We sell small household goods under our own brand and want to add a round robot vacuum cleaner for bare floors in small flats.
It will be made for us under contract, and no design exists yet.

1. Volume: 200,000 a year.
2. The body is round, at most 200 mm across without soft bristles and 65 mm high, to pass under furniture. Mass is at most 400 g.
3. It is black with a flat top. Ahead of the centre stands a low, square, silver-faced cap that looks like the sensor of a dearer robot; nothing has to work inside it. A hand pressing on this cap with 50 N does no harm.
4. It moves at 0.2 m/s or more on wood, laminate and tile, and crosses tile edges of 0.8 mm.
5. It picks up dust, hair and crumbs of up to 4 mm, and sweeps at least 15 mm beyond its own rim to reach along skirtings.
6. When it meets a wall or a chair leg it finds its own way out. There is no app, map, remote control or set-up.
7. It holds 20 g of dirt and at least 45 ml. Dirt doesn't fall back out when it stops, and the user empties it without tools.
8. It runs for 0.7 h on a charge.
9. It charges from a USB micro-B lead, 5 V and 0.5 A, whose plug has an overmould of 10.6 x 8.5 mm. It can't run while it charges, nor start by itself when the lead is pulled.
10. One button starts and stops it. The battery is protected against overcharge, deep discharge and short circuit.
11. A jammed wheel or a brush bound with hair doesn't break the drive.

The maker is a general contract manufacturer of small appliances and toys. It has plastics, rubber, sheet-metal, wire and machining shops, board assembly and printing, and the usual suppliers of motors, batteries, textiles and fasteners.

---

**What the numbers ask for**

I measure from the body's centre: x right, y forward, z up from the floor. I aim at a body of 180 mm and 306 g, so it weighs 3.0 N. With half of that on the driven wheels and rubber gripping at 0.7, traction is 1.05 N. Steering, drag and gearing all start from that small force.

**Finding a way out without a controller**

The usual answer is two driven wheels, each with a motor, plus a bumper switch and a controller. With the fan that makes three motors. A third motor of the size I need draws about 0.16 A even unloaded. That lifts the current from 0.9 to 1.06 A, and 0.7 h then takes 0.74 Ah, nearly all of a small 0.8 Ah cell.

I choose a turret instead. Both 24 mm driven wheels sit on one axle in a turntable at (0, 57), and an upright shaft on the turntable's own axis drives the axle through two mitre gears. The shaft's torque always tries to swing the turret, and the tyres' scrub resists. The wheels stand 13.95 mm from the pivot and have a radius of 12 mm, so one wheel carries (1 + 12/13.95)/2 = 93 % of the push. By itself it would slip at 0.525/0.93 = 0.56 N of drag, less than a tile's edge can ask. So a rubber friction ring on the turret rubs on the roof of its well. It bears 0.9 N: the wheels' 1.5 N, less the turret's weight of 0.1 N and the 0.5 N with which the mitre teeth press the turret down. At a mean radius of 8.5 mm and a grip of 0.7 it resists with 0.9 x 0.7 x 8.5 = 5.4 mN·m. Over the wheels' track of 27.9 mm that raises the limit to (0.525 + 5.4/27.9)/0.93 = 0.77 N, still below the tyres' 1.05 N. Up to there the robot runs straight; against a wall the turret swings until the wheels find a free direction. It can turn endlessly, since no wire crosses the joint. The tyres sweep a radius of 20.7 mm inside a well of 22.6 mm.

**One motor for wheels and brushes**

A type 130 motor gives 1.4 mN·m at 11,500 rpm and stalls at 6.4 mN·m. A worm and 20-tooth wheel, then 14:28 and 16:28, make 70:1. At an efficiency of 35 % the axle can have 1.4 x 70 x 0.35 = 34 mN·m, while the tyres slip at 1.05 N x 12 mm = 12.6 mN·m. Sweeping should ask about 0.3 mN·m of the motor, which then turns at 14,000 rpm: 200 rpm at the wheels, or 0.25 m/s.

If axle and turret both jam on a full cell, the motor gives 6.4 x 4.2/3.7 = 7.3 mN·m and the axle sees 7.3 x 70 x 0.35 = 178 mN·m. On the mitre teeth, at a mean radius of 5 mm, that is 36 N, and 36/(2.8 x 0.83 x 0.265) = 58 MPa. On the 16-tooth pinion it is 178/7 = 25.4 N, and 25.4/(3.2 x 0.5 x 0.25) = 64 MPa, with both form factors lowered for backlash. Acetal bears about 65 MPa. A resettable fuse of 0.5 A limits how long this lasts.

The brushes stand at (±52, 56), 47.7 mm from their take-off gears. A gear train over that distance needs idlers and can't slip. Round rubber belts can, so hair stops a brush and not the drive. The 126 mm belts are stretched to 138 mm and need no tensioner. Two like gears turn the brushes opposite ways, at 14,000/80 = 175 rpm, so both sweep inward. The tufts pass within 20 mm of the centreline, inside the nozzle's half width of 22 mm.

**Bin, nozzle and fan in 58.5 mm of height**

The fan could stand at the centre with the bin behind it. Its housing is 60 mm across, so the nozzle would start more than 54 mm behind the tufts' sweep, and the exhaust would have to pass round an 80 mm bin. I put the nozzle and bin at the centre and the fan behind. The slot begins 24 mm behind the tufts, and the air leaves straight through the rear wall.

The nozzle's mouth is raked by 20°: 4.6 mm high in front to admit crumbs, 2 mm at the rear. A trailing lip behind it ends 1 mm above the floor. Air rises through a chimney in the bin, and dirt drops beside it, so it can't fall back. A strip under the filter turns the jet aside. Clean air runs back over a shelf and down into the fan. The top grille row has 15 slots of 15.56 mm², 233 mm² in all. I estimate 1.5 l/s at 350 Pa, still to be tested; that gives 6.4 m/s at the grille.

Two foam seals push the bin up with about 2.7 N. The lid holds it down through four pads, with two tabs under the front panel and two pairs of magnets, about 7 N. A hinge with a stop would let a hand lever on it over 96 mm; the tabs simply unhook.

A felt mop hangs behind on hook-and-loop pads. Only its creased tail touches the floor, for an estimated drag of 0.1 N.

**The hand on the cap**

The cap stands on the shell's deck. Under it a ribbed prop reaches to 0.3 mm above the turret well's roof, so the deck gives slightly and then rests. At the prop's thin end 50 N on 12 mm² is 4.2 MPa. The driven wheels take 84 % of the push, 21 N each; at the axle's 2.3 mm seats that bends the steel to about 66 MPa.

**Cell, charging and leads**

The drive takes 0.3 A and the fan 0.6 A. For 0.7 h that is 0.63 Ah, so a protected 14500 cell of 800 mAh and 21 g will do. The latching button works a MOSFET for each motor, with a delay: the fan starts 1 s before the drive and stops 2 s after it. Once the cell has stayed below 3.1 V for 1 s, the board ends the run in the same way, before the cell cuts out at 3.0 V, and waits until the button has been released. USB power sets a latch that holds both MOSFETs off at once, until the lead is out and the button has been released. Leads run low between pegs and through a fork, clear of the belts, to three keyed plugs on one board.

**Materials at 200,000 a year**

This volume carries a mould for every rigid plastic piece but the cap's thin PET face. The body is ABS, with walls of 1.3 mm and drafted faces. The gearbox is acetal, so steel shafts run in its bores. Acetal meets nylon at the worm and at both spur stages. The bin is polypropylene, whose hooks can flex. Stepped shafts are cold-headed, and each gear or pulley pressed on them stops on a shoulder. Filter, mop, seals and friction ring are die-cut. Motors, cell, switch, belts, magnets and screws are bought.

**Assembly and service**

The gearbox is closed first and screwed to the chassis. The turret with its friction ring glued on, the axle and the turret cap follow from below. Then come idlers, nozzle, brush spindles, cell, fan, board and belts. The shell comes down with the front panel already on it, and six screws from below hold it. Bin, lid, mop and brushes go on last, and the user can remove all four by hand. The pressed gears stay on for good, and the mitre gear under the well's roof is wider than the hole above it, so the gearbox can't be taken out for repair.

**Check against the brief**

- Volume: processes suit 200,000 a year; not costed.
- Size: met, 180 mm across and 58.5 mm high.
- Mass: met at the design mass of 306 g. A piece-by-piece estimate gives 342 g, still below 400 g; to be weighed.
- Looks: met; the square, silver-faced cap stands 3.5 mm above the flat top, 40.5 mm ahead of the centre.
- 50 N on the cap: prop and axle hold, with 4.2 of ABS's 40 MPa and 66 of the steel's 200 MPa or more; the well's roof, which bends between turret and wall, is to be tested.
- Speed: 0.25 m/s by calculation at the cell's nominal 3.7 V. At 3.1 V, where the board ends the run, it falls to about 0.25 x 3.1/3.7 = 0.21 m/s, which leaves little margin: 0.13 V lost in fuse and MOSFET would use it up. That loss must be worked out, and the gearing made faster if it is greater; to be tested.
- Tile edges: the lip clears 0.8 mm by 0.2 mm. If both rear wheels meet the edge together they need about 0.385 x 1.5 = 0.58 N, or 0.58 + 0.1 = 0.68 N with the mop. Without the friction ring the turret would swing at 0.56 N and the robot might turn away; with it the turret holds to 0.77 N. One wheel at a time is to be tested. If the ring's grip is anywhere from 0.4 to 1.3, the limit stays between 0.69 and 0.91 N. At the lower end only 0.01 N is left, and the even split of weight is assumed, so square-on isn't shown either: the centre of mass must be worked out, and larger idlers fitted if it lies too far back. That grip, the ring's wear and how the turret then turns at walls are to be tested.
- Crumbs: 4 mm fits under the nozzle's front; pick-up is to be tested. Through the slot's 261 mm² the air rises at 5.7 m/s, which lifts a 4 mm crumb of up to about 0.3 g/ml. Denser ones are missed by this estimate, so the fan must give more air or the slot be narrower.
- Reach past the rim: 18 mm, but only diagonally ahead. Straight to the side the tufts reach 52 + 32 = 84 mm, 6 mm short of the rim, so a strip along a skirting stays unswept: missed there. The brushes' recesses already fill the room to the rim, so they must move back along it, to about (±63, 42), with tufts that reach 42 mm: 63 + 42 = 105 mm at the side, 15 past the rim, and 63 - 42 = 21 mm from the centreline, still inside the nozzle's 22 mm. Belts, button and panel screws must make way.
- Finding its way out: to be tested. Thick rugs will also turn it.
- Dirt: 51 ml, met. 20 g fits if the dirt weighs 0.4 g/ml or more; fluff fills the bin sooner. Dirt in the bin stays there, but a crumb still in the chimney when the fan stops falls out. So the fan runs on for 2 s after the drive, which clears the chimney's 40 mm of all that rises at 40/2 = 20 mm/s or more: met by calculation. Whether heavy crumbs hover there instead is to be tested. If the lead is plugged in while the robot runs, both motors stop at once and a crumb can still fall: missed there, until a light flap in the chimney catches it.
- Emptying without tools: met; lid and bin lift off by hand, and the bin's cover unhooks.
- Run time: 0.8/0.9 = 0.89 h in theory; 0.7 h is to be tested, also on an aged cell.
- Charging, interlock and one button: specified, though the board's small parts aren't drawn; to be tested. The port's recess of 12 x 9 mm takes the plug's overmould of 10.6 x 8.5 mm.
- Battery protection: met by the cell's own circuit. It cuts off at 4.25 V, 3.0 V and 5 A. Both motors starting together would draw about 4.8 A for a moment at 3.7 V, and 4.8 x 4.2/3.7 = 5.4 A from a full cell, which would trip it. So the board starts the drive 1 s after the fan, which gains its speed with a time constant of about 0.25 s. Even with jammed wheels the peak is then (3.1 + 0.6) x 4.2/3.7 = 4.2 A; false trips are to be tested for.
- Jams: belts slip and fuses trip, but the pinion's 64 of 65 MPa is no real margin, and the nylon output gear sees 25.4/(3.2 x 0.5 x 0.28) = 57 MPa, more than damp nylon bears: missed on a full cell. A slipping clutch in the drive must cap the torque; to be tested.

The robot has no sensors, so it doesn't sense stairs and could fall on someone below. Floor sensors round its rim must stop the drive before a wheel passes the edge, where the robot then waits to be lifted away; their places and the braking distance have to be worked out, and they add cost and current.

The model that follows doesn't show the floor sensors, the moved brushes, the flap, the clutch or the stronger air flow yet. All hold up its release: the sensors for safety, the brushes because your brief asks for the reach along skirtings, and the rest because it asks for what they mend.

design.py (build123d, millimetres) builds the pieces and their assembly, and ends with product, the parts list, where each made piece names the folder of its shop programs. Its other words: bodies: what moves as one, the first standing still; joins: how the copies of a body hold; joints: a tree, each at 0 in the pose drawn; after: joints that move first; holds_by: the pair that keeps a setting, or hand, or load; stops: copies that meet at the end of a range; couples: gears, screws, belts and cables; rolls: how it runs on the floor; cables: drawn only; order: each copy with the way it comes from, and how far; show: about six seconds of the product at work; comes_out: pulls right out; along: threaded on before the wire is fixed; in_place: wound, tied or threaded where it sits; yearly: how many are made in a year; spec: the ratings, loads, sizes and flows of such a product; turn: leaves its place by turning; drives: what moves each axis; tools: tool points with their payload. Part 1 of 3:

FILE: design.py
"""Round sweeping robot with a bump-and-go turret. +y is forward, the floor is z = 0."""
from functools import cache
from math import acos, atan2, cos, degrees, hypot, pi, radians, sin, sqrt, tan

from build123d import *


# ---- Moulding and screws
WALL, THIN, RIB = 1.3, 1.2, 0.9  # outer walls, inner walls and ribs
DRAFT, PLAY = 0.6, 0.2  # draft of inner faces; play of moulded bearings
SCREW_D, SCREW_L, HEAD_D, HEAD_H = 2.6, 8, 4.9, 2.1  # thread-forming pan-head screw
PILOT_D, CLEAR_D, BOSS_D, EAR_D = 2.1, 2.9, 5.2, 7  # its pilot, clearance hole, boss and ear

# ---- Body
R_BODY, R_SHOULDER, Z_SHOULDER = 90, 89.6, 48
R_CREST, Z_CREST, CREST_W = 82.2, 54, 0.6
SHOULDER_BLEND, CREST_BLEND = 0.8, 0.3
R_TOP, Z_TOP, R_FLANGE, Z_FLANGE = 79, 55, 81.3, 53
SEAM_Y, SEAM_GAP = 15.5, 0.8
NOTCH_X, NOTCH_Y, NOTCH_W, NOTCH_SLANT, NOTCH_EDGE, Z_CHEEK = 82.3, 4.5, 8.6, 26, 2.3, 24
SCOOP_R, SCOOP_Z, SCOOP_Y = 12, 50, -77.5
Z_BOTTOM, Z_SPLIT, LIP_H = 6, 11, 2.5  # underside, and the joint of shell and chassis
Z_FLOOR, Z_DECK, Z_CEILING = Z_BOTTOM + WALL, Z_FLANGE - WALL, Z_FLANGE - 2 * WALL
R_LIP = R_BODY - WALL - PLAY
SHELL_SCREWS = [(s * x, y) for x, y in ((33, 72.5), (76, -18), (42, -67)) for s in (1, -1)]
Z_SHELL_BOSS, TUBE_BORE, SPRUE_D = 37, 5.8, 4
PANEL_SCREWS, Z_PANEL_BOSS = [(60, 32), (-60, 32), (0, 76.5)], 46.5
DECK_WINDOWS = [(-51, -22, 23, 56), (35, 52, 23, 56), (-24, 16, 61, 70)]  # x0, x1, y0, y1
PROP_SPAN, PROP_RIB_H, PROP_W, PROP_T, PROP_GAP = 32, 4, 7, 1.5, 0.3
VENT_W, VENT_H, VENT_PITCH, VENT_ROWS, VENT_ROW_PITCH = 2.4, 7, 4, (15, 14, 15), 9  # the rear grille
FLOOR_VENT, FLOOR_VENT_Y, FLOOR_VENT_PITCH = (4, 8), -72, 7

# ---- Cap and button
CAP_AT, CAP_W, CAP_FLAT = (0, 40.5), 33, 7
CAP_SIDE_W, Z_CAP_SIDE, CAP_TOP_W, Z_CAP = 31.6, 57.2, 29.5, 58.5
FACE_W, FACE_T = 27.6, 0.5
RING_W, RING_H, CAP_GAP = 37.4, 1.1, 0.4
BUTTON_AT, BUTTON_W, BUTTON_R, Z_BUTTON, BUTTON_DRAFT = (25.5, 51.5), 10.2, 3.8, 57.3, 8
SYMBOL_R, SYMBOL_W, SYMBOL_DEPTH = 2.4, 0.7, 0.6
BUTTON_GAP, Z_BUTTON_FLANGE = 0.4, Z_TOP - WALL - 0.5  # play round the button, and over its flange
BUTTON_TRAVEL, BUTTON_FLANGE, STEM = 2.3, 1.1, (5.2, 4.2)  # the switch latches at 1.5

# ---- Lid: two tabs under the front panel, and a pair of magnets on each side of the scoop
LID_EDGE, PANEL_EDGE = SEAM_Y - SEAM_GAP / 2, SEAM_Y + SEAM_GAP / 2
TAB_X, TAB_W, TAB_L, TAB_GAP, LID_TILT, LID_TRAVEL = 50, 12, 2.6, 0.1, 10, 90
LID_PADS = [(s * x, y) for x, y in ((33, 8), (20, -60)) for s in (1, -1)]  # they hold the dust box down
MAGNETS, MAGNET_D, MAGNET_H, MAGNET_GAP = [(-13, -71), (13, -71)], 6, 2, 0.2

# ---- Turret and wheels
TURRET_AT, WELL_R, Z_WELL = (0, 57), 22.6, 25
TURRET_R, TURRET_FLAT, TURRET_SCREW_Y, SPIGOT_D = 15, 10, 11.3, 6.6
FRICTION_RING = (7.5, 9.5, 1)  # radii and thickness of the ring that rubs on the well's roof
WHEEL_D, WHEEL_W, RIM_D, TREADS, TYRE_STRETCH = 24, 7.5, 19, 24, 0.28
SHAFT_D, PIN_D, GRIP = 3, 2, 0.05  # shafts
SHOULDER_D, SEAT_D, AXLE_COLLAR = 4, 2.3, 1.2  # steps of the shafts, against which gears, wheels and pulleys are pressed
Z_AXLE, WHEEL_X = WHEEL_D / 2, TURRET_FLAT + PLAY + WHEEL_W / 2
MITRE_M, MITRE_Z, MITRE_FACE, MITRE_NOSE, MITRE_BACK, MITRE_HUB_R = 1, 12, 2.8, 4, 8.4, 4.2
Z_SPIGOT, MITRE_ROOM = Z_AXLE + MITRE_BACK + 2 * PLAY, MITRE_M * (MITRE_Z / 2 + 0.75) + 2 * PLAY
IDLERS, IDLER_PIN_D, IDLER_PIN_L = [(-54, -45), (54, -45)], 2, 17
HOOD_W, HOOD_R, HOOD_SCREW_Y, Z_HOOD_EAR = 8.6, 13, 18, 15  # inside the idler's hood

# ---- Gearbox: worm 1:20, then 14:28 and 16:28
MODULE, BACKLASH = 0.5, 0.08
WORM_D, WORM_L, WORM_TEETH, WORM_PINION = 5, 10, 20, 14
MID_TEETH, MID_PINION, OUT_TEETH, TAKEOFF_TEETH = 28, 16, 28, 22
MID_GROOVE, OUT_GROOVE = (2.6, 5, 1.2), (3.1, 5, 1.5)  # radii and depth of the grooves that core the gears and take their gates
Z_GEARBOX, Z_WORM, Z_GEARS, FACE = Z_WELL + WALL, 35.4, 30.7, 3
Z_GEAR_TOP, Z_CHAMBER, Z_TAKEOFF = Z_WORM + FACE / 2 + PLAY, 39, 40.6
WORM_BEARING = 215  # direction from the middle shaft to the worm wheel
TAKEOFF_X = MODULE * TAKEOFF_TEETH / 2
MID_AT = (-TAKEOFF_X, TURRET_AT[1] + sqrt((MODULE * (MID_PINION + OUT_TEETH) / 2) ** 2 - TAKEOFF_X**2))
TAKEOFF_AT = (TAKEOFF_X, MID_AT[1])
WORM_WHEEL_AT = tuple(c + MODULE * (WORM_PINION + MID_TEETH) / 2 * f(radians(WORM_BEARING)) for c, f in zip(MID_AT, (cos, sin)))
WORM_X = WORM_WHEEL_AT[0] - (MODULE * WORM_TEETH + WORM_D) / 2
MOTOR_Y, WORM_GAP = 52.5, 2.2  # the drive motor's front face; from there to the worm
CHAMBER = (WORM_X - 4, 8.5, 48.5, 75)  # x0, x1, y0, y1 inside
GEARBOX_SCREWS, GEARBOX_FEET = [(12.6, 57), (-29.8, 62), (-7.2, 38)], [(-6.6, 28.5), (-17, 80.2)]
Z_PIN, PIN_L = 28.5, 10  # the worm wheel's dowel
STUD_D, STUD_HEAD, Z_STUD = PIN_D - PLAY - GRIP, (3.4, 1), Z_WORM + 1  # the take-off gear's headed pin

# ---- Motor, type 130 (FA-130 case)
MOTOR_D, MOTOR_FLAT, MOTOR_L, MOTOR_SHAFT, MOTOR_SHAFT_L = 20.1, 15.1, 25, 9.4, 38
NOSE, TAIL, TAG_X, TAG_Z, TAG = (6.15, 1.7), (10, 2.3), 4, -23, (2, 3, 0.4)  # bosses and solder tags

# ---- Side brushes
BRUSHES, BRUSH_ANGLES = [(-52, 56), (52, 56)], (124.5, 46.5)
TUFT_REACH, TUFT_SPREAD, TUFT_W, TUFT_NECK_W = 32, 36, 7, 5.3
TUFT_D, TUFT_T, TUFT_DEPTH, TUFT_TILT, Z_TUFT = 2, 1.8, 4, 14, 4.5
HUB_R, HUB_T, HUB_DISH, Z_HUB, HEX_AF, Z_HEX = 10, 4, 0.9, (2.5, 8.8), 5, 4.8
RECESS_R, Z_RECESS, Z_TOWER, COLLAR_D, END_FLOAT = 10.8, 11.9, 24, 4.8, 0.7  # the spindle's float leaves the nylon sleeve room to swell
FLANGE_R, Z_SPINDLE_FLANGE, CATCH, CATCH_W = 4, 9.9, 0.4, 2.8  # the spindle's flange, and the hub's barbs over it
BUSH_D, Z_BUSH = 7.4, (Z_RECESS + WALL, 41.3)  # the spindle's bearing sleeve
Z_BELT, BELT_D, SMALL_PITCH_R, LARGE_PITCH_R, PULLEY_W = 45.4, 1.2, 4.5, 9, 3.6
Z_PULLEY_SEAT, Z_PULLEY_TOP = Z_BUSH[1] + 0.1, Z_BELT + PULLEY_W / 2

# ---- Air path
NOZZLE_Y, SLOT, SLOT_R, Z_NOZZLE, Z_NOZZLE_PLATE = -3, (44, 6), 2, 2, Z_FLOOR + 1
NOZZLE_RAKE = 20  # the mouth rises toward the front, where crumbs of 4.5 mm pass under it
NOZZLE_SCREWS, Z_NOZZLE_BOSS = [(-16, -24), (16, -24)], 14
SCRAPER_Y, SCRAPER_L, SCRAPER_T, SCRAPER_HEAD, SCRAPER_RAKE, Z_SCRAPER = -10.6, 54, 0.7, 4, 30, 1  # a trailing lip that clears a tile's edge
BOX_W, BOX_FRONT, BOX_STEP, BOX_REAR, BOX_R, BOX_REAR_R = 80, 13.5, -17, -65.5, 5, 18
Z_BOX, Z_SHELF, Z_BOX_RIM, Z_CHIMNEY, Z_FENCE = 10.9, 45.3, 52.2, 42, 19  # 51 ml lie below the chimney's top
BOX_LEAD, FENCE_LEAD, LEDGE_INSET = 1.2, 0.7, 2  # chamfers that guide the box onto its ledge
HOOK_W, HOOK_T, HOOK_CATCH, Z_HOOK = 12, 1.5, 0.9, Z_SHELF - 0.15  # the cover's hooks
FILTER, FILTER_R, FILTER_T, OUTLET_D = (77, 30), 3.5, 1, 24
FRAME_RIM, FRAME_BAR, FRAME_WINDOWS, BAFFLE_W = 2.2, 1.5, 5, 9  # the filter's frame
FILTER_PEGS, PEG_D, PEG_H, FILTER_RIBS, FILTER_RIB_PITCH = [(-22, NOZZLE_Y), (22, NOZZLE_Y)], 3, 4, 6, 11
Z_FRAME, Z_FILTER = Z_SHELF + THIN, Z_SHELF + 2 * THIN
NOZZLE_FOAM, FAN_FOAM, FOAM_W, GASKET_D = 2, 1.5, 3.5, OUTLET_D + 1  # soft polyurethane foam, 4 kPa when squeezed by its third
FINGER_AT, FINGER_D, FINGER_DRAFT, Z_FINGER = (47, -42), 22, 10, 42  # finger wells, 16 mm clear beside the dust box
FAN_AT, Z_FAN_SEAT, Z_SHAFT_CUP = (0, -48), Z_FLOOR - 0.3, 5.2
Z_FAN = Z_FAN_SEAT + TAIL[1] + MOTOR_L
VOLUTE_R, VOLUTE_STEP, TONGUE_X, R_DUCT_END = 29.2, 0.8, 12, 88.25  # the duct ends on the shell's wall
DUCT_W, DUCT_KNEE = 60, -24  # it widens behind the fan to the grille's whole top row
FAN_REBATE, FAN_PLATE, FAN_H, SLEEVE_H = 1, 1.5, 10, 10
IMPELLER_D, IMPELLER_H, EYE_D, BLADES, BLADE_SWEEP, Z_IMPELLER = 46, 6, 20, 9, 50, Z_FAN + 2.1
IMPELLER_GATE, GATE_WELL = (2.6, 0), (1.9, 0.6)  # a well keeps the gate's vestige off the motor's nose
FAN_SCREWS = [(28.2, -28.8), (-31.8, -44), (36.5, -58.5)]
MOP_W, MOP_R, MOP_T, MOP_Y, MOP_HEAD, MOP_TAIL = 88, 6, 1.5, -17, 23, 16
MOP_CREASE, MOP_BEND_R, MOP_PRELOAD = 6, 20, 5  # its creases; the first is set so many degrees further than it lies
PAD_W, PAD_T, PADS = 22, 1.5, [(-26, -29), (26, -29)]  # each half of a closed hook-and-loop pad
Z_MOP = Z_BOTTOM - 2 * PAD_T - MOP_T
MOP_RAMP = (Z_MOP - (2 * MOP_BEND_R + MOP_T) * (1 - cos(radians(MOP_CREASE)))) / sin(radians(MOP_CREASE))

# ---- Electrics
CELL_D, CELL_L, CELL_Y, Z_CELL = 14.4, 53, -68, 15.7  # 14500 cell with its protection circuit, in its sleeve
CRADLE_X, CLAMP_W, CLAMP_T, CLAMP_EARS = 20, 40, 1.4, [(16, 12.5), (-16, -12.5)]
Z_BOARD, BOARD_T, BOARD_SCREWS = 31, 1.6, [(31, 42), (65.5, -13), (65.5, -51.5)]
Z_PARTS = Z_BOARD + BOARD_T
SWITCH_W, SWITCH_H, PLUNGER, PLUNGER_TIP = 8.5, 8.5, (4, 2.5), (3, 2, 3)  # latching push switch
PORT_ANGLE, R_PORT, USB = -50, 88.15, (7.5, 2.6, 5)  # USB micro-B socket in the rear right wall
PORT_WINDOW, PORT_RECESS, R_PORT_RECESS = (9, 3.2), (12, 9), 89.35  # for a micro-B plug and its overmould of 10.6 x 8.5
LAMP_ASIDE, LAMP_D, Z_LAMP = 9.5, 3, Z_PARTS + 2  # the charging lamp's window beside it
BOARD_FRONT, BOARD_INNER = [(18, 58), (33, 58), (70, 26), (70, -52)], [(52, -58), (52, 7.5), (18, 36)]
BOARD_TAIL = [(86, 14.5), (87.5, 5.5), (87.5, -5.5), (80.3, -5.5)]  # along and across the port's axis
XH_PITCH, XH_DEPTH, XH_H, XH_PLUG_H = 2.5, 5.8, 7, 9.8  # JST XH connector
DRIVE_SOCKET, FAN_SOCKET, CELL_SOCKET = (34, 30), (56.5, -7.5), (56.5, -19)
SIDE_SOCKETS = 90  # the last two stand turned by this angle
WIRE_D, WIRE_PEGS, Z_WIRE_PEG = 1.2, [(20, -32.8), (20, -37.6), (27.4, -50), (33.6, -50)], 19
WIRE_FORK_AT, Z_WIRE_FORK = (16, 20.5), (33.5, 38)  # holds the drive motor's leads

UP = (Align.CENTER, Align.CENTER, Align.MIN)
CUT, KEEP = Mode.SUBTRACT, Mode.INTERSECT


# ---- Features. Those that give no result work on the part that is being built.
def lean(height, taper=DRAFT):
    return abs(height) * tan(radians(taper))


def polar(r, angle):
    return r * cos(radians(angle)), r * sin(radians(angle))


def oblong(w, h, r=0, at=(0, 0)):
    with BuildSketch() as sketch:
        with Locations(at):
            RectangleRounded(w, h, r) if r else Rectangle(w, h)
    return sketch.sketch


def span(x0, x1, y0, y1, r=0, grow=0):
    return oblong(x1 - x0 + 2 * grow, y1 - y0 + 2 * grow, r and r + grow, ((x0 + x1) / 2, (y0 + y1) / 2))


def prism(sketch, z0, z1, taper=DRAFT, mode=Mode.ADD):
    """Extrudes the sketch from z0 to z1, up or down, narrowing by the taper."""
    with BuildPart() as tool:
        extrude(sketch, amount=abs(z1 - z0), dir=(0, 0, 1))
        if taper:
            draft([face for face in tool.faces() if abs(face.normal_at().Z) < 0.5], Plane.XY, taper)
        if z1 < z0:
            mirror(about=Plane.XY, mode=Mode.REPLACE)
    add(tool.part.moved(Pos(0, 0, z0)), mode=mode)


def posts(points, d, z0, z1, taper=DRAFT, mode=Mode.ADD):
    """Round posts or holes from z0 to z1, of diameter d at z1 and wider by the taper at z0."""
    radii = (d / 2 + lean(z1 - z0, taper), d / 2)[:: 1 if z1 > z0 else -1]
    with Locations(*[(x, y, min(z0, z1)) for x, y in points]):
        if taper:
            Cone(*radii, abs(z1 - z0), align=UP, mode=mode)
        else:
            Cylinder(d / 2, abs(z1 - z0), align=UP, mode=mode)


def holes(points, d, mouth, end, lead=0.3):
    """Straight holes with a lead-in chamfer at the mouth."""
    posts(points, d, mouth, end, 0, CUT)
    if lead:
        posts(points, d, mouth, mouth + (lead if end > mouth else -lead), 45, CUT)


def pilots(points, mouth, end, lead=0.3):
    """Drafted pilot holes for thread-forming screws, of their nominal size half a screw deep."""
    posts(points, PILOT_D + lean(SCREW_L) - 2 * lean(end - mouth), mouth, end, mode=CUT)
    if lead:
        posts(points, PILOT_D, mouth, mouth + (lead if end > mouth else -lead), 45, CUT)


def turned(points, at=(0, 0), mode=Mode.ADD):
    """Revolves the (r, z) outline about an upright axis."""
    with BuildSketch(Plane.XZ) as section:
        Polygon(*points, align=None)
    with BuildPart() as tool:
        revolve(section.sketch, Axis.Z)
    add(tool.part.moved(Pos(*at)), mode=mode)


def lying(at, d, length, along, mode=Mode.ADD):
    """A cylinder along "x" or "y", centred on the point."""
    with Locations(at):
        Cylinder(d / 2, length, rotation=(0, 90, 0) if along == "x" else (90, 0, 0), mode=mode)


def ears(points, toward, z0, z1, d=EAR_D, reach=4, taper=0):
    """Screw ears, each with a neck that points at its place in toward."""
    for at, aim in zip(points, toward):
        angle = degrees(atan2(aim[1] - at[1], aim[0] - at[0]))
        with BuildSketch() as ear:
            with Locations(Pos(*at) * Rot(0, 0, angle) * Pos(reach / 2, 0)):
                SlotCenterToCenter(reach, d)
        prism(ear.sketch, z0, z1, taper)


def gear_outline(module, teeth, backlash=BACKLASH, cone=0):
    """Involute teeth of 20 degrees, the first on +x. With a cone angle: a bevel gear's section in the plane of its pitch circle."""
    slant, pressure = cos(radians(cone)), radians(20)
    pitch = module * teeth / 2 / slant
    base, root, tip = pitch * cos(pressure), pitch - 1.25 * module, pitch + module

    def flank(r, side, tooth):
        roll = acos(min(base / r, 1))
        half = (pi * module / 2 - backlash) / (2 * pitch) + tan(pressure) - pressure - tan(roll) + roll
        seen = r * slant / (1 - (r / pitch - 1) * tan(radians(cone)) ** 2)
        return polar(seen, 360 * tooth / teeth + side * degrees(half / slant))

    start = max(base, root)
    radii = (start, (start + tip) / 2, tip)
    edges = []
    for tooth in range(teeth):
        rise, fall = ([flank(r, side, tooth) for r in radii] for side in (-1, 1))
        edges += [Edge.make_three_point_arc(*rise), Edge.make_line(rise[2], fall[2]), Edge.make_three_point_arc(*fall[::-1])]
        gap = [fall[0], flank(root, 1, tooth), flank(root, -1, tooth + 1), flank(start, -1, tooth + 1)]
        edges += [Edge.make_line(a, b) for a, b in zip(gap, gap[1:]) if a != b]
    return Face(Wire(edges))


def meshing(at, teeth, other_at, other_teeth, other_angle):
    """The angle at which a gear stands to mesh with another."""
    way = degrees(atan2(at[1] - other_at[1], at[0] - other_at[0]))
    return way + 180 + 180 / teeth - (other_angle - way) * other_teeth / teeth


def belt_groove(pitch_r, z):
    """The (r, z) outline of a pulley's rim, from below."""
    root, rim, half = pitch_r - BELT_D / 2, pitch_r + BELT_D / 2, BELT_D / 2
    return [(rim, z - PULLEY_W / 2), (rim, z - half - 0.35), (root, z - half + 0.15), (root, z + half - 0.15), (rim, z + half + 0.35), (rim, z + PULLEY_W / 2)]


def cap_outline(width, at=(0, 0)):
    return oblong(width, width, (width - CAP_FLAT) / 2, at)


def button_outline(grow=0, at=(0, 0)):
    return oblong(BUTTON_W + 2 * grow, BUTTON_W + 2 * grow, BUTTON_R + grow, at)


def slot_outline(grow=0):
    return oblong(SLOT[0] + 2 * grow, SLOT[1] + 2 * grow, SLOT_R + grow, (0, NOZZLE_Y))


def box_outline(grow=0):
    with BuildSketch() as sketch:
        add(span(-BOX_W / 2, BOX_W / 2, BOX_REAR, BOX_FRONT, grow=grow))
        fillet(sketch.vertices().group_by(Axis.Y)[0], BOX_REAR_R + grow)
        fillet(sketch.vertices().group_by(Axis.Y)[-1], BOX_R + grow)
    return sketch.sketch


def bin_outline(grow=0):
    return span(-BOX_W / 2, BOX_W / 2, BOX_STEP, BOX_FRONT, BOX_R, grow)


def notch_outline(side, grow=0, back=NOTCH_X, front=R_BODY + 4):
    half = NOTCH_W / 2 + grow / cos(radians(NOTCH_SLANT))
    corners = [(x, NOTCH_Y - (x - NOTCH_X) * tan(radians(NOTCH_SLANT)) + way * half) for x, way in ((back, -1), (front, -1), (front, 1), (back, 1))]
    with BuildSketch() as sketch:
        Polygon(*[(side * x, y) for x, y in corners][::side], align=None)
    return sketch.sketch


def notches(mode=CUT):
    for side in (1, -1):
        prism(notch_outline(side), Z_CREST + 1, Z_BOTTOM, mode=mode)


def by_port(out, aside):
    """A place by its distances along and across the charging port's axis."""
    (x, y), (dx, dy) = polar(out, PORT_ANGLE), polar(aside, PORT_ANGLE + 90)
    return x + dx, y + dy


def port_plane(out):
    """Square to the port's axis, so far from the body's centre; its normal points outward."""
    return Plane((*polar(out, PORT_ANGLE), Z_PARTS + USB[1] / 2), x_dir=(*polar(1, PORT_ANGLE + 90), 0), z_dir=(*polar(1, PORT_ANGLE), 0))


def port_windows(mode=CUT):
    """They run straight back, as the grille's slots do, so that one slide of the mould forms them all."""
    with BuildSketch(port_plane(R_BODY - WALL)) as windows:
        RectangleRounded(*PORT_WINDOW, 1)
        with Locations((LAMP_ASIDE, Z_LAMP - Z_PARTS - USB[1] / 2)):
            Circle(LAMP_D / 2)
    extrude(windows.sketch, amount=2.5, dir=(0, -1, 0), both=True, mode=mode)


def vents(mode=CUT):
    """Three staggered rows of slots: the fan blows through the top one, and the others air the motors and the cell."""
    with BuildSketch(Plane.XZ.offset(R_TOP)) as slots:
        for row, count in enumerate(VENT_ROWS):
            with Locations((0, Z_FAN + (FAN_PLATE + FAN_H - THIN) / 2 - row * VENT_ROW_PITCH)), GridLocations(VENT_PITCH, 0, count, 1):
                SlotOverall(VENT_H, VENT_W, rotation=90)
    extrude(slots.sketch, amount=R_BODY + 1 - R_TOP, mode=mode)


def tall_posts():
    """The chassis's screw posts that are cored from below, with their heights."""
    return [(GEARBOX_FEET, Z_GEARBOX), (FAN_SCREWS, Z_FAN), (BOARD_SCREWS, Z_BOARD)]


BOARD = [*BOARD_FRONT, *[by_port(*corner) for corner in BOARD_TAIL], *BOARD_INNER]
CLAMP_SCREWS = [(x, CELL_Y + y) for x, y in CLAMP_EARS]
HOOD_SCREWS = [(x, y + way * HOOD_SCREW_Y) for x, y in IDLERS for way in (1, -1)]
SADDLE_CORES = [(x + way * (IDLER_PIN_L - IDLER_PIN_D) / 2, y) for x, y in IDLERS for way in (1, -1)]
Z_SADDLE_CORE = Z_AXLE - IDLER_PIN_D / 2 - THIN
TURRET_SCREWS = [(0, TURRET_SCREW_Y), (0, -TURRET_SCREW_Y)]
FINGER_WELLS = [FINGER_AT, (-FINGER_AT[0], FINGER_AT[1])]
ORIGIN = [(0, 0)]


# ---- Body
@cache
def make_chassis():
    with BuildPart() as chassis:
        # Bowl, with the lip that centres the shell
        with BuildSketch(Plane.XZ) as bowl:
            Polygon((0, Z_BOTTOM), (R_BODY, Z_BOTTOM), (R_BODY, Z_SPLIT), (R_LIP, Z_SPLIT), (R_LIP, Z_SPLIT + LIP_H - 0.5), (R_LIP - 0.5, Z_SPLIT + LIP_H),
                    (R_LIP - THIN, Z_SPLIT + LIP_H), (R_LIP - THIN - 0.1, Z_FLOOR), (0, Z_FLOOR), align=None)
            fillet(bowl.vertices().group_by(Axis.Y)[1].sort_by(Axis.X)[-1], 2.2)
            fillet(bowl.vertices().group_by(Axis.Y)[0].sort_by(Axis.X)[-1], Z_SPLIT - Z_BOTTOM - 0.5)
        revolve(axis=Axis.Z)
        # Cheeks of the side notches
        with BuildPart():
            for side in (1, -1):
                prism(notch_outline(side, WALL, NOTCH_X - WALL), Z_FLOOR, Z_CHEEK)
            posts(ORIGIN, 2 * (R_LIP - 0.3), Z_FLOOR, Z_CHEEK, mode=KEEP)
        # Turret well, brush recesses and towers
        posts([TURRET_AT], 2 * (WELL_R + WALL), Z_FLOOR, Z_GEARBOX, 1)
        posts(BRUSHES, 2 * (RECESS_R + THIN), Z_FLOOR, Z_RECESS + WALL, 1)
        posts(BRUSHES, BUSH_D + 2 * THIN, Z_RECESS, Z_TOWER)
        # Screw tubes and posts
        posts(SHELL_SCREWS, TUBE_BORE + 2 * THIN, Z_FLOOR, Z_SHELL_BOSS + 1)
        for points, top in [*tall_posts(), (HOOD_SCREWS, Z_HOOD_EAR), (NOZZLE_SCREWS, Z_NOZZLE_BOSS), (CLAMP_SCREWS, Z_CELL)]:
            posts(points, BOSS_D, Z_FLOOR, top)
        for x, y in GEARBOX_FEET:
            toward_well = Pos(x, y) * Rot(0, 0, degrees(atan2(TURRET_AT[1] - y, TURRET_AT[0] - x)))
            prism(toward_well * span(1.5, 7, -WALL / 2, WALL / 2), Z_BOTTOM + WALL / 2, Z_WELL)
        # Idler collars with their pin saddles
        for x, y in IDLERS:
            prism(oblong(HOOD_W + 2 * THIN, 2 * (HOOD_R + THIN), 1, (x, y)), Z_FLOOR, Z_AXLE)
            prism(oblong(IDLER_PIN_L + 2 * WALL, IDLER_PIN_D + 2 * THIN, 1, (x, y)), Z_FLOOR, Z_AXLE)
            prism(oblong(HOOD_W, 2 * HOOD_R, 0.5, (x, y)), Z_AXLE, Z_BOTTOM, mode=CUT)
            lying((x, y, Z_AXLE), IDLER_PIN_D, IDLER_PIN_L + 0.4, "x", CUT)
        posts(SADDLE_CORES, IDLER_PIN_D, Z_BOTTOM, Z_SADDLE_CORE, 1, CUT)
        # Fence, with its lead-in, and ledge for the dust box
        with BuildPart():
            prism(bin_outline(WALL), Z_FLOOR, Z_FENCE)
            prism(bin_outline(0), Z_FENCE, Z_FLOOR, mode=CUT)
            prism(bin_outline(FENCE_LEAD), Z_FENCE, Z_FENCE - 1, 45, CUT)
            prism(bin_outline(-LEDGE_INSET), Z_FLOOR, Z_BOX)
            prism(bin_outline(-LEDGE_INSET - THIN), Z_BOX, Z_FLOOR, mode=CUT)
            prism(oblong(BOX_W - 2 * BOX_R - 6, BOX_W, 0, (0, NOZZLE_Y)), Z_FENCE, Z_FLOOR, mode=CUT)
        # Cradle for the cell
        with BuildPart():
            for way in (1, -1):
                prism(oblong(THIN, CELL_D + 2, 0, (way * CRADLE_X, CELL_Y)), Z_FLOOR, Z_CELL - 3)
            lying((0, CELL_Y, Z_CELL), CELL_D, CELL_L, "x", CUT)
        for way in (1, -1):
            prism(oblong(WALL, 8, 0, (way * (CELL_L / 2 + 1), CELL_Y)), Z_FLOOR, Z_CELL)
        # Seat for the fan motor's tail, with a closed cup for the shaft's end; pairs of pegs that hold the leads
        posts([FAN_AT], TAIL[0] + PLAY + 2 * THIN, Z_FLOOR, Z_FAN - MOTOR_L - PLAY, 0)
        holes([FAN_AT], TAIL[0] + PLAY, Z_FAN - MOTOR_L - PLAY, Z_FAN_SEAT, 0.2)
        posts([FAN_AT], PIN_D + 2 + THIN, Z_BOTTOM, Z_SHAFT_CUP - 1, 35)
        holes([FAN_AT], PIN_D + 2, Z_FAN_SEAT, Z_SHAFT_CUP, 0)
        posts(WIRE_PEGS, 2, Z_FLOOR, Z_WIRE_PEG)
        prism(oblong(WALL + 0.4, 7, 0, WIRE_FORK_AT), Z_FLOOR, Z_WIRE_FORK[1])
        prism(oblong(4, 2 * WIRE_D + 0.4, 0, WIRE_FORK_AT), *Z_WIRE_FORK[::-1], mode=CUT)
        # A rib bears the board under the switch
        prism(oblong(SWITCH_W, WALL + 0.3, 0, BUTTON_AT), Z_FLOOR, Z_BOARD)
        # Hollows that open downward
        posts([TURRET_AT], 2 * WELL_R, Z_BOTTOM, Z_WELL, 1, CUT)
        posts(BRUSHES, 2 * RECESS_R, Z_BOTTOM, Z_RECESS, 1, CUT)
        holes(BRUSHES, COLLAR_D + 0.6, Z_RECESS, Z_BUSH[0], 0)
        posts(SHELL_SCREWS, TUBE_BORE, Z_BOTTOM, Z_SHELL_BOSS - WALL, mode=CUT)
        # Seats of the brush bushes
        posts(BRUSHES, BUSH_D - GRIP - 2 * lean(Z_TOWER - Z_BUSH[0]), Z_TOWER, Z_BUSH[0], mode=CUT)
        posts(BRUSHES, BUSH_D - 0.2, Z_TOWER, Z_TOWER - 0.35, 45, CUT)
        # Screw holes
        holes(SHELL_SCREWS, BOSS_D + 0.3, Z_SHELL_BOSS + 1, Z_SHELL_BOSS)
        holes(SHELL_SCREWS, CLEAR_D, Z_SHELL_BOSS, Z_SHELL_BOSS - WALL, 0)
        for points, top in tall_posts():
            pilots(points, top, top - SCREW_L)
            posts(points, SCREW_D, Z_BOTTOM, top - SCREW_L - THIN, mode=CUT)
        pilots(HOOD_SCREWS, Z_HOOD_EAR, Z_FLOOR)
        pilots(NOZZLE_SCREWS, Z_NOZZLE_BOSS, Z_FLOOR)
        pilots(CLAMP_SCREWS, Z_CELL, Z_FLOOR)
        holes([TURRET_AT], SPIGOT_D + 0.1, Z_GEARBOX, Z_WELL)
        # Slots in the floor for nozzle, scraper and cooling air
        prism(slot_outline(THIN + 0.1), Z_BOTTOM, Z_FLOOR, 0, CUT)
        prism(oblong(SCRAPER_L + 0.4, SCRAPER_T / cos(radians(SCRAPER_RAKE)) + lean(WALL, SCRAPER_RAKE) + PLAY, 0, (0, SCRAPER_Y)), Z_BOTTOM, Z_FLOOR, 0, CUT)
        with BuildSketch(Plane.XY.offset(Z_BOTTOM)):
            with Locations((0, FLOOR_VENT_Y)), GridLocations(FLOOR_VENT_PITCH, 0, 4, 1):
                RectangleRounded(*FLOOR_VENT, 0.8)
        extrude(amount=WALL, mode=CUT)
        notches()
    return chassis.part


@cache
def make_shell():
    with BuildPart() as shell:
        # Side wall, bevel, crest and deck
        with BuildSketch(Plane.XZ) as section:
            Polygon((R_BODY, Z_SPLIT), (R_SHOULDER, Z_SHOULDER), (R_CREST + CREST_W, Z_CREST), (R_CREST + 0.1, Z_CREST), (R_CREST, Z_DECK), (0, Z_DECK), (0, Z_CEILING),
                    (R_SHOULDER - 4.6, Z_CEILING), (R_SHOULDER - WALL, Z_SHOULDER - 0.7), (R_BODY - WALL, Z_SPLIT), align=None)
            fillet(section.vertices().sort_by(Axis.X)[-2], SHOULDER_BLEND)
            fillet(section.vertices().group_by(Axis.Y)[-1], CREST_BLEND)
        revolve(axis=Axis.Z)
        # Under the deck: bosses, cups and wells
        posts(SHELL_SCREWS, BOSS_D, Z_CEILING, Z_SHELL_BOSS)
        posts(PANEL_SCREWS, BOSS_D + 0.3 + 2 * THIN, Z_CEILING, Z_PANEL_BOSS - THIN)
        posts(FINGER_WELLS, FINGER_D + 2 * THIN, Z_CEILING, Z_FINGER - THIN, FINGER_DRAFT)
        posts(MAGNETS, MAGNET_D + 2 * THIN, Z_CEILING, Z_DECK - MAGNET_H - THIN, 0)
        posts(PANEL_SCREWS, BOSS_D + 0.3, Z_DECK, Z_PANEL_BOSS, mode=CUT)
        holes(PANEL_SCREWS, CLEAR_D, Z_PANEL_BOSS, Z_PANEL_BOSS - THIN, 0)
        pilots(SHELL_SCREWS, Z_SHELL_BOSS, Z_CEILING)
        posts(FINGER_WELLS, FINGER_D, Z_DECK, Z_FINGER, FINGER_DRAFT, CUT)
        holes(MAGNETS, MAGNET_D + 0.1, Z_DECK, Z_DECK - MAGNET_H)
        # Windows under the front panel; openings for the dust box, with a lead-in, and for the button
        for window in DECK_WINDOWS:
            prism(span(*window, 4), Z_DECK, Z_CEILING, 0, CUT)
        prism(box_outline(0.5), Z_DECK, Z_FINGER - THIN - 1, mode=CUT)
        prism(box_outline(1), Z_DECK, Z_DECK - 0.8, 45, CUT)
        prism(button_outline(BUTTON_FLANGE + BUTTON_GAP + PLAY, BUTTON_AT), Z_DECK, Z_CEILING, 0, CUT)
        # The sprue's stub, under the cap
        posts([CAP_AT], SPRUE_D, Z_DECK, Z_CREST, 2)
        # Windows into which the lid's tabs swing, so that they can't be levered
        for x in (-TAB_X, TAB_X):
            prism(span(x - TAB_W / 2, x + TAB_W / 2, LID_EDGE - 2 * THIN, PANEL_EDGE + TAB_L, grow=0.6), Z_DECK, Z_CEILING, 0, CUT)
        # A ribbed prop takes a hand's push on the cap down to the turret
        for length, end in ((PROP_SPAN, Z_CEILING - PROP_RIB_H), (PROP_W, Z_GEARBOX + PROP_GAP)):
            for size in ((PROP_T, length), (length, PROP_T)):
                prism(oblong(*size, 0, CAP_AT), Z_CEILING, end)
        # Finger scoop under the lid's rear edge, and its backing
        with BuildPart():
            lying((0, SCOOP_Y + THIN - 7, SCOOP_Z + SCOOP_R), 2 * (SCOOP_R + WALL), 14, "y")
            posts(ORIGIN, 2 * (R_SHOULDER - 3.6), Z_SHOULDER, Z_CEILING, 45, KEEP)
        lying((0, SCOOP_Y - 7, SCOOP_Z + SCOOP_R), 2 * SCOOP_R, 14, "y", CUT)
        # Side notches, each with a bead along the wall's ends and a back wall
        with BuildPart():
            for side in (1, -1):
                prism(notch_outline(side, 1.5), Z_SHOULDER + 1, Z_CHEEK + PLAY)
            turned([(R_SHOULDER - NOTCH_EDGE, Z_SHOULDER + 1), (R_BODY - NOTCH_EDGE, Z_CHEEK), (R_BODY - 1, Z_CHEEK), (R_SHOULDER - 1, Z_SHOULDER)], mode=KEEP)
        notches()
        for side in (1, -1):
            with BuildPart():
                prism(notch_outline(side, 0, NOTCH_X - 2 * WALL, NOTCH_X + WALL), Z_CREST + 1, Z_CHEEK + PLAY)
                with BuildSketch(Plane.XZ):
                    back = [(NOTCH_X + lean(Z_CREST + 1 - z) - t, z) for t, z in ((0, Z_DECK), (THIN, Z_DECK), (THIN, Z_CHEEK), (0, Z_CHEEK))]
                    Polygon(*[(side * x, z) for x, z in back][::side], align=None)
                extrude(amount=2 * NOTCH_W, both=True, mode=KEEP)
            prism(notch_outline(side, 0, NOTCH_X - 2 * WALL), Z_CREST + 1, Z_DECK, mode=CUT)
        # Rear grille; charging port with a flat for the plug, and the lamp's window
        vents()
        port_windows()
        with BuildSketch(port_plane(R_PORT_RECESS)):
            RectangleRounded(*PORT_RECESS, 2)
        extrude(amount=WALL, dir=(0, -1, 0), mode=CUT)
    return shell.part


def top_plate():
    """The raised top with its flange, of which front panel and lid are each a part."""
    with BuildSketch(Plane.XZ) as section:
        Polygon((0, Z_TOP), (0, Z_TOP - WALL), (R_TOP - WALL, Z_TOP - WALL), (R_TOP - WALL + 0.1, Z_DECK), (R_FLANGE, Z_DECK), (R_FLANGE, Z_FLANGE), (R_TOP + 0.3, Z_FLANGE), (R_TOP + 0.1, Z_TOP), align=None)
        fillet(section.vertices().group_by(Axis.Y)[-1].sort_by(Axis.X)[-1], 0.4)
    with BuildPart() as plate:
        revolve(section.sketch, Axis.Z)
    return plate.part


@cache
def make_front_panel():
    with BuildPart() as panel:
        add(top_plate())
        split(bisect_by=Plane.XZ.offset(-PANEL_EDGE), keep=Keep.BOTTOM)
        # Raised ring round the cap
        with BuildPart() as ring:
            prism(cap_outline(RING_W, CAP_AT), Z_TOP, Z_TOP + RING_H, 15)
            fillet(ring.faces().sort_by(Axis.Z)[-1].edges(), 0.5)
        prism(cap_outline(CAP_W + 2 * CAP_GAP, CAP_AT), Z_TOP + RING_H, Z_TOP - WALL, 1, CUT)
        prism(button_outline(BUTTON_GAP, BUTTON_AT), Z_TOP, Z_TOP - WALL, 0, CUT)
        # Screw bosses; on each side a rib that bears on the deck and one that guides the lid's tab
        posts(PANEL_SCREWS, BOSS_D, Z_TOP - WALL, Z_PANEL_BOSS)
        pilots(PANEL_SCREWS, Z_PANEL_BOSS, Z_TOP - 1.1)
        for side in (1, -1):
            prism(oblong(26, RIB, 0, (side * 27, PANEL_EDGE + 3)), Z_TOP - WALL, Z_DECK, 1)
            prism(oblong(RIB, 6, 0.4, (side * (TAB_X + TAB_W / 2 + 0.3 + RIB / 2), PANEL_EDGE + 3.5)), Z_TOP - WALL, Z_DECK, 1)
    return panel.part


@cache
def make_lid():
    with BuildPart() as lid:
        add(top_plate())
        with BuildSketch(Plane.XY.offset(Z_DECK)) as outline:
            Circle(R_FLANGE)
            split(bisect_by=Plane.XZ.offset(-LID_EDGE), keep=Keep.TOP)
            fillet(outline.vertices().group_by(Axis.Y)[-1], 2)
        extrude(amount=Z_TOP - Z_DECK, mode=KEEP)
        # Tabs, with a lead-in
        root, tip, top = LID_EDGE - THIN, PANEL_EDGE + TAB_L, Z_TOP - WALL - TAB_GAP
        with BuildSketch(Plane.YZ.offset(TAB_X), Plane.YZ.offset(-TAB_X)):
            Polygon((root, Z_TOP - WALL), (root, top - THIN), (tip, top - THIN), (tip, top - 0.3), (tip - 0.8, top), (LID_EDGE, top), (LID_EDGE, Z_TOP - WALL), align=None)
        extrude(amount=TAB_W / 2, both=True)
        # Magnet seats, and pads close to tabs and magnets, where the lid is stiff
        posts(MAGNETS, MAGNET_D + 2, Z_TOP - WALL, Z_DECK + MAGNET_GAP, 0)
        holes(MAGNETS, MAGNET_D + 0.1, Z_DECK + MAGNET_GAP, Z_DECK + MAGNET_GAP + MAGNET_H, 0.2)
        posts(LID_PADS, 3, Z_TOP - WALL, Z_BOX_RIM + THIN, 0)
    return lid.part


@cache
def make_cap():
    with BuildPart() as cap:
        prism(cap_outline(CAP_W + 3), Z_DECK, Z_TOP - WALL, 0)
        prism(cap_outline(CAP_W), Z_TOP - WALL, Z_CAP_SIDE, degrees(atan2((CAP_W - CAP_SIDE_W) / 2, Z_CAP_SIDE - Z_TOP + WALL)))
        prism(cap_outline(CAP_SIDE_W), Z_CAP_SIDE, Z_CAP, degrees(atan2((CAP_SIDE_W - CAP_TOP_W) / 2, Z_CAP - Z_CAP_SIDE)))
        prism(cap_outline(FACE_W + PLAY), Z_CAP, Z_CAP - FACE_T, 0, CUT)
        prism(cap_outline(CAP_W - 2 * WALL + 0.5), Z_DECK, Z_CAP - FACE_T - WALL, 10, CUT)
    return cap.part


@cache
def make_cap_face():
    with BuildPart() as face:
        extrude(cap_outline(FACE_W), amount=FACE_T)
    return face.part


Z_PLUNGER = Z_PARTS + SWITCH_H + PLUNGER[1]  # the plunger's shoulder, on which the button sits


@cache
def make_button():
    roof = Z_BUTTON - SYMBOL_DEPTH - 1
    with BuildPart() as button:
        prism(button_outline(), Z_BUTTON_FLANGE, Z_TOP, 0)
        prism(button_outline(), Z_TOP, Z_BUTTON, BUTTON_DRAFT)
        fillet(button.faces().sort_by(Axis.Z)[-1].edges(), 0.4)
        prism(button_outline(BUTTON_FLANGE), Z_BUTTON_FLANGE - 1, Z_BUTTON_FLANGE, 0)
        prism(button_outline(-THIN), Z_BUTTON_FLANGE - 1, roof, 2, CUT)
        # Stem, with a socket for the switch's plunger
        prism(oblong(*STEM, 1), roof, Z_PLUNGER)
        prism(oblong(PLUNGER_TIP[0] - GRIP, PLUNGER_TIP[1] - GRIP), Z_PLUNGER, Z_PLUNGER + PLUNGER_TIP[2], 0, CUT)
        prism(oblong(PLUNGER_TIP[0] - GRIP, PLUNGER_TIP[1] - GRIP), Z_PLUNGER + PLUNGER_TIP[2], roof, mode=CUT)
        # The on/off symbol, moulded in
        with BuildSketch(Plane.XY.offset(Z_BUTTON)):
            SlotArc(Edge.make_circle(SYMBOL_R, start_angle=130, end_angle=50), SYMBOL_W)
            with Locations((0, SYMBOL_R / 2)):
                SlotCenterToCenter(SYMBOL_R + 0.6, SYMBOL_W, rotation=90)
        extrude(amount=-SYMBOL_DEPTH, mode=CUT)
    return button.part


# ---- Gearbox
def motor_bay(grow=0):
    half = (MOTOR_D + PLAY) / 2
    return span(WORM_X - half, WORM_X + half, MOTOR_Y - MOTOR_L - PLAY, MOTOR_Y, grow=grow)


def gear_chamber(z0, z1):
    """Hollows a gearbox half from the joint at z0: gear chamber, and the seats of the motor's bosses."""
    with BuildPart(mode=Mode.PRIVATE) as room:
        prism(span(*CHAMBER, 3), z0, z1)
        prism(motor_bay(THIN), z1, z0, mode=CUT)
    add(room.part, mode=CUT)
    lying((WORM_X, MOTOR_Y + THIN / 2, Z_WORM), NOSE[0] + 0.1, THIN + 1, "y", CUT)
    lying((WORM_X, MOTOR_Y - MOTOR_L - THIN / 2, Z_WORM), TAIL[0] + 0.1, THIN + 1.5, "y", CUT)


GEARBOX_EAR_AIMS = [(0, GEARBOX_SCREWS[0][1]), (0, GEARBOX_SCREWS[1][1]), (WORM_X, GEARBOX_SCREWS[2][1])]


@cache
def make_gearbox_base():
    floor, seat, outside = Z_GEARBOX + THIN, Z_GEARS - PLAY, THIN + lean(Z_WORM - Z_GEARBOX)
    with BuildPart() as base:
        prism(span(*CHAMBER, 3, outside), Z_GEARBOX, Z_WORM)
        prism(motor_bay(outside), Z_GEARBOX, Z_WORM)
        ears(GEARBOX_SCREWS, GEARBOX_EAR_AIMS, Z_GEARBOX, Z_WORM, BOSS_D + 2 * (outside - THIN), 3, DRAFT)
        ears(GEARBOX_FEET, [(WORM_X, GEARBOX_FEET[0][1] + 4), (GEARBOX_FEET[1][0], 0)], Z_GEARBOX, Z_GEARBOX + WALL, EAR_D - 1, 5)
        gear_chamber(Z_WORM, floor)
        prism(motor_bay(), Z_WORM, Z_WORM - MOTOR_FLAT / 2, mode=CUT)
        # Bearings, and the spigot on which the turret turns
        posts([MID_AT, WORM_WHEEL_AT], PIN_D + 2.6, floor, seat, 0)
        posts([TURRET_AT], SPIGOT_D, floor, seat, 1)
        turned([(0, Z_SPIGOT), (SPIGOT_D / 2 - 0.4, Z_SPIGOT), (SPIGOT_D / 2 - lean(Z_GEARBOX - Z_SPIGOT), Z_SPIGOT + 0.4), (SPIGOT_D / 2, Z_GEARBOX), (0, Z_GEARBOX)], TURRET_AT)
        holes([TURRET_AT], SHOULDER_D + PLAY, Z_SPIGOT, Z_SPIGOT + SHAFT_D, 0)
        posts([TURRET_AT], SHOULDER_D + PLAY, seat, Z_SPIGOT + SHAFT_D, mode=CUT)
        # The middle shaft's bore goes through, so that an anvil backs the shaft while its take-off gear is pressed on
        holes([MID_AT], PIN_D + PLAY, seat, Z_GEARBOX)
        holes([WORM_WHEEL_AT], PIN_D, seat, Z_PIN)
        # Screw holes, with a recess for the cover's pilots
        pilots(GEARBOX_SCREWS, Z_WORM, floor, 0)
        holes(GEARBOX_SCREWS, CLEAR_D + 0.8, Z_WORM, Z_WORM - 0.6, 0)
        holes(GEARBOX_FEET, CLEAR_D, Z_GEARBOX + WALL, Z_GEARBOX, 0)
    return base.part


@cache
def make_gearbox_cover():
    top, hump, seat = Z_CHAMBER + THIN, Z_WORM + MOTOR_FLAT / 2, Z_GEAR_TOP + PLAY
    with BuildPart() as cover:
        prism(span(*CHAMBER, 3, THIN), Z_WORM, top)
        prism(motor_bay(THIN), Z_WORM, hump + THIN)
        ears(GEARBOX_SCREWS, GEARBOX_EAR_AIMS, Z_WORM, Z_WORM + WALL, BOSS_D, 3)
        gear_chamber(Z_WORM, Z_CHAMBER)
        prism(motor_bay(), Z_WORM, hump, mode=CUT)
        # Window for the motor's tags
        prism(oblong(2 * TAG_X + 5, 5, 1, (WORM_X, MOTOR_Y + TAG_Z + 0.6)), hump + THIN, hump, 0, CUT)
        # Bearings. The drive shaft's goes through, for the anvil; the stud is pressed to the floor of its hole
        posts([WORM_WHEEL_AT], PIN_D + 2.6, Z_CHAMBER, seat, 0)
        posts([MID_AT, TURRET_AT], SHAFT_D + 2.6, Z_CHAMBER, seat, 0)
        posts([TAKEOFF_AT], PIN_D + 2.2, Z_CHAMBER, Z_WORM)
        posts([TAKEOFF_AT], PIN_D + 2.6, top, Z_TAKEOFF - 0.1, 0)
        holes([MID_AT, TURRET_AT], SHAFT_D + PLAY, seat, top)
        holes([WORM_WHEEL_AT], PIN_D, seat, Z_PIN + PIN_L + PLAY)
        holes([TAKEOFF_AT], STUD_D - GRIP, Z_TAKEOFF - 0.1, Z_STUD)
        # Pilots and screw holes
        posts(GEARBOX_SCREWS, CLEAR_D + 0.7, Z_WORM, Z_WORM - 0.5, 0)
        holes(GEARBOX_SCREWS, SCREW_D + 0.1, Z_WORM + WALL, Z_WORM - 0.5, 0)
    return cover.part


@cache
def make_worm():
    lead, tip, root = pi * MODULE, WORM_D / 2 + MODULE, WORM_D / 2 - 1.25 * MODULE
    half = lambda r: lead / 4 + BACKLASH / 2 + (r - WORM_D / 2) * tan(radians(20))
    with BuildPart() as groove:
        with BuildLine():
            Helix(lead, lead, WORM_D / 2)
        with BuildSketch(Plane.XZ):
            Polygon((root, -half(root)), (tip + 0.1, -half(tip + 0.1)), (tip + 0.1, half(tip + 0.1)), (root, half(root)), align=None)
        sweep(is_frenet=True)
    with BuildPart() as worm:
        Cylinder(tip, WORM_L, align=UP)
        for turn in range(-1, round(WORM_L / lead) + 1):
            add(groove.part.moved(Pos(0, 0, turn * lead)), mode=CUT)
        # The blind bore stops on the end of the motor's shaft
        holes(ORIGIN, PIN_D - GRIP, 0, MOTOR_SHAFT - WORM_GAP, 0.2)
    return worm.part


@cache
def make_worm_wheel():
    step = Z_WORM - FACE / 2 - Z_GEARS
    with BuildPart() as gear:
        prism(gear_outline(MODULE, WORM_PINION), 0, step, 0)
        prism(gear_outline(MODULE, WORM_TEETH, 2 * BACKLASH), step, Z_GEAR_TOP - Z_GEARS, 0)
        holes(ORIGIN, PIN_D + PLAY, 0, Z_GEAR_TOP - Z_GEARS)
    return gear.part


@cache
def make_middle_gear():
    step, (inner, outer, deep) = Z_WORM - FACE / 2 - Z_GEARS - 0.5, MID_GROOVE
    with BuildPart() as gear:
        prism(gear_outline(MODULE, MID_TEETH), 0, step, 0)
        prism(gear_outline(MODULE, MID_PINION), step, Z_GEAR_TOP - Z_GEARS, 0)
        turned([(inner, 0), (outer, 0), (outer - 0.1, deep), (inner + 0.1, deep)], mode=CUT)
        holes(ORIGIN, PIN_D - GRIP, Z_GEAR_TOP - Z_GEARS, 0)
    return gear.part


@cache
def make_output_gear():
    step, top, (inner, outer, deep) = Z_WORM - FACE / 2 - Z_GEARS, Z_GEAR_TOP - Z_GEARS, OUT_GROOVE
    with BuildPart() as gear:
        posts(ORIGIN, SHAFT_D + 2.8, step, 0)
        prism(gear_outline(MODULE, OUT_TEETH), step, top, 0)
        turned([(inner + 0.1, top - deep), (outer - 0.1, top - deep), (outer, top), (inner, top)], mode=CUT)
        holes(ORIGIN, SHAFT_D - GRIP, 0, top)
    return gear.part


@cache
def make_takeoff_gear():
    belt = Z_BELT - Z_TAKEOFF
    with BuildPart() as gear:
        prism(gear_outline(MODULE, TAKEOFF_TEETH), 0, FACE, 0)
        turned([(0, FACE), (SMALL_PITCH_R, FACE), *belt_groove(SMALL_PITCH_R, belt)[2:], (0, belt + PULLEY_W / 2)])
        turned([(2.4, 0), (3.8, 0), (3.7, 1.6), (2.5, 1.6)], mode=CUT)
        holes(ORIGIN, PIN_D - GRIP, 0, belt + PULLEY_W / 2)
    return gear.part


def shaft_profile(*steps):
    """The (r, z) outline of a shaft with chamfered ends that stands on z = 0; each step is a diameter and the height at which it ends."""
    starts = [0.3, *[end for _, end in steps[:-1]]]
    sides = [(d / 2, z) for (d, end), start in zip(steps, starts) for z in (start, end)]
    r, length = sides.pop()
    return [(0, 0), (sides[0][0] - 0.3, 0), *sides, (r, length - 0.3), (r - 0.3, length), (0, length)]


def shaft(*steps):
    with BuildPart() as wire:
        turned(shaft_profile(*steps))
    return wire.part


Z_DRIVE_SHAFT, AXLE_L = Z_AXLE + MITRE_NOSE, 2 * WHEEL_X + WHEEL_W
DRIVE_SHAFT_STEPS = [(d, z - Z_DRIVE_SHAFT) for d, z in ((SHAFT_D, Z_AXLE + MITRE_BACK), (SHOULDER_D, Z_GEARS), (SHAFT_D, Z_CHAMBER + THIN))]

MIDDLE_SHAFT_STEPS = [(d, z - Z_PIN) for d, z in ((PIN_D, Z_GEAR_TOP), (SHAFT_D, Z_TAKEOFF), (PIN_D, Z_PULLEY_TOP))]
AXLE_STEPS = [(SEAT_D, WHEEL_W), (SHAFT_D, AXLE_L / 2 + MITRE_NOSE - AXLE_COLLAR), (SHOULDER_D, AXLE_L / 2 + MITRE_NOSE), (SHAFT_D, AXLE_L - WHEEL_W), (SEAT_D, AXLE_L)]
STUD_L = Z_PULLEY_TOP + 2 * PLAY - Z_STUD


@cache
def make_drive_shaft():
    return shaft(*DRIVE_SHAFT_STEPS)


@cache
def make_middle_shaft():
    return shaft(*MIDDLE_SHAFT_STEPS)


def stud_profile():
    r, head, top = STUD_D / 2, STUD_HEAD[0] / 2, STUD_L + STUD_HEAD[1]
    return [(0, 0), (r - 0.2, 0), (r, 0.3), (r, STUD_L), (head, STUD_L), (head, top - 0.3), (head - 0.3, top), (0, top)]


@cache
def make_takeoff_stud():
    with BuildPart() as stud:
        turned(stud_profile())
    return stud.part


# ---- Turret and wheels
@cache
def make_mitre_gear():
    """Its apex is the origin."""
    pitch, slant = MITRE_M * MITRE_Z / 2, sqrt(0.5)
    teeth = gear_outline(MITRE_M, MITRE_Z, 0.1 * MITRE_M, 45)
    with BuildPart() as gear:
        loft([teeth.scale(z / pitch, about=(0, 0, 0)).moved(Pos(0, 0, z)) for z in (3, MITRE_BACK)], ruled=True)
        heel, toe, tip = 2 * pitch, 2 * pitch - MITRE_FACE / slant, pitch - MITRE_M
        turned([(0, MITRE_NOSE), (toe - MITRE_NOSE, MITRE_NOSE), (toe - 3.1, 3.1), (heel - tip, 3.1), (heel - tip, tip), (MITRE_HUB_R, heel - MITRE_HUB_R), (MITRE_HUB_R, MITRE_BACK), (0, MITRE_BACK)], mode=KEEP)
        for mouth, end in ((MITRE_BACK, MITRE_NOSE), (MITRE_NOSE, MITRE_BACK)):
            holes(ORIGIN, SHAFT_D - GRIP, mouth, end)
    return gear.part


def turret_outline(grow=0):
    with BuildSketch() as sketch:
        Circle(TURRET_R + grow)
        Rectangle(2 * (TURRET_FLAT + grow), 4 * TURRET_R, mode=KEEP)
    return sketch.sketch


@cache
def make_turret():
    inner, _, thick = FRICTION_RING
    top = Z_WELL - thick
    with BuildPart() as turret:
        prism(turret_outline(), Z_AXLE, top)
        prism(turret_outline(-1.4), Z_AXLE, top - 1.4, mode=CUT)
        # Lip that centres the friction ring, and the sleeve that turns on the gearbox's spigot
        turned([(inner - 0.1 - THIN, top), (inner - 0.1, top), (inner - 0.2, top + thick / 2), (inner - THIN, top + thick / 2)])
        posts(ORIGIN, SPIGOT_D + PLAY + 2.6, top - 1.4, Z_SPIGOT, 0)
        holes(ORIGIN, SPIGOT_D + PLAY, top, Z_AXLE)
        # Screw bosses and the upper halves of the axle's bearings
        posts(TURRET_SCREWS, BOSS_D, top - 1.4, Z_AXLE)
        for _, y in TURRET_SCREWS:
            prism(oblong(BOSS_D - 1.6, 2, 0, (0, y / TURRET_SCREW_Y * (TURRET_R - 2))), top - 1.4, Z_AXLE)
        pilots(TURRET_SCREWS, Z_AXLE, top - 1.4)
        lying((0, 0, Z_AXLE), SHAFT_D + PLAY, 2 * TURRET_R, "x", CUT)
    return turret.part


@cache
def make_friction_ring():
    """It carries the turret's thrust, and its grip keeps the turret straight over tile edges."""
    inner, outer, thick = FRICTION_RING
    with BuildPart() as ring:
        Cylinder(outer, thick, align=UP)
        Cylinder(inner, thick, align=UP, mode=CUT)
    return ring.part


@cache
def make_turret_cap():
    with BuildPart() as cap:
        lying((0, 0, Z_AXLE), 2 * (MITRE_ROOM + THIN), 2 * TURRET_R, "x")
        prism(turret_outline(), Z_AXLE, 0, mode=KEEP)
        prism(turret_outline(), Z_AXLE, Z_AXLE - WALL)
        with BuildPart(mode=CUT):
            lying((0, 0, Z_AXLE), 2 * MITRE_ROOM, 2 * TURRET_R, "x")
            prism(turret_outline(-1.4), Z_AXLE, 0, mode=KEEP)
        lying((0, 0, Z_AXLE), SHAFT_D + PLAY, 2 * TURRET_R, "x", CUT)
        # Four pegs that locate it in the turret's corners
        with GridLocations(2 * (TURRET_FLAT - 2.5), 2 * 9.9, 2, 2) as corners:
            pegs = [(p.position.X, p.position.Y) for p in corners.locations]
        posts(pegs, 1.8, Z_AXLE, Z_AXLE + 1.5, 3)
        holes(TURRET_SCREWS, CLEAR_D, Z_AXLE, Z_AXLE - WALL, 0)
    return cap.part


@cache
def make_axle():
    return shaft(*AXLE_STEPS)


@cache
def make_idler_pin():
    return shaft((IDLER_PIN_D, IDLER_PIN_L))


@cache
def make_wheel_hub():
    half, rim, boss, bore, give = WHEEL_W / 2, RIM_D / 2, SEAT_D / 2 + WALL, (SEAT_D - GRIP) / 2, lean(WHEEL_W / 2)
    side = [(bore, half - 0.3), (bore + 0.15, half), (boss, half), (boss + give, THIN / 2), (rim - THIN - give, THIN / 2), (rim - THIN, half), (rim - 0.4, half), (rim - give, half - 0.4)]
    with BuildPart() as hub:
        turned([(rim, 0), *side[::-1], *[(r, -z) for r, z in side]])
    return hub.part


@cache
def make_tyre():
    with BuildPart() as tyre:
        Cylinder(WHEEL_D / 2, WHEEL_W - 0.5)
        fillet(tyre.edges().filter_by(GeomType.CIRCLE), 1.2)
        Cylinder(RIM_D / 2 - TYRE_STRETCH, WHEEL_W, mode=CUT)
        with PolarLocations(WHEEL_D / 2, TREADS, 180 / TREADS):
            Box(1, 1, WHEEL_W, mode=CUT)
    return tyre.part
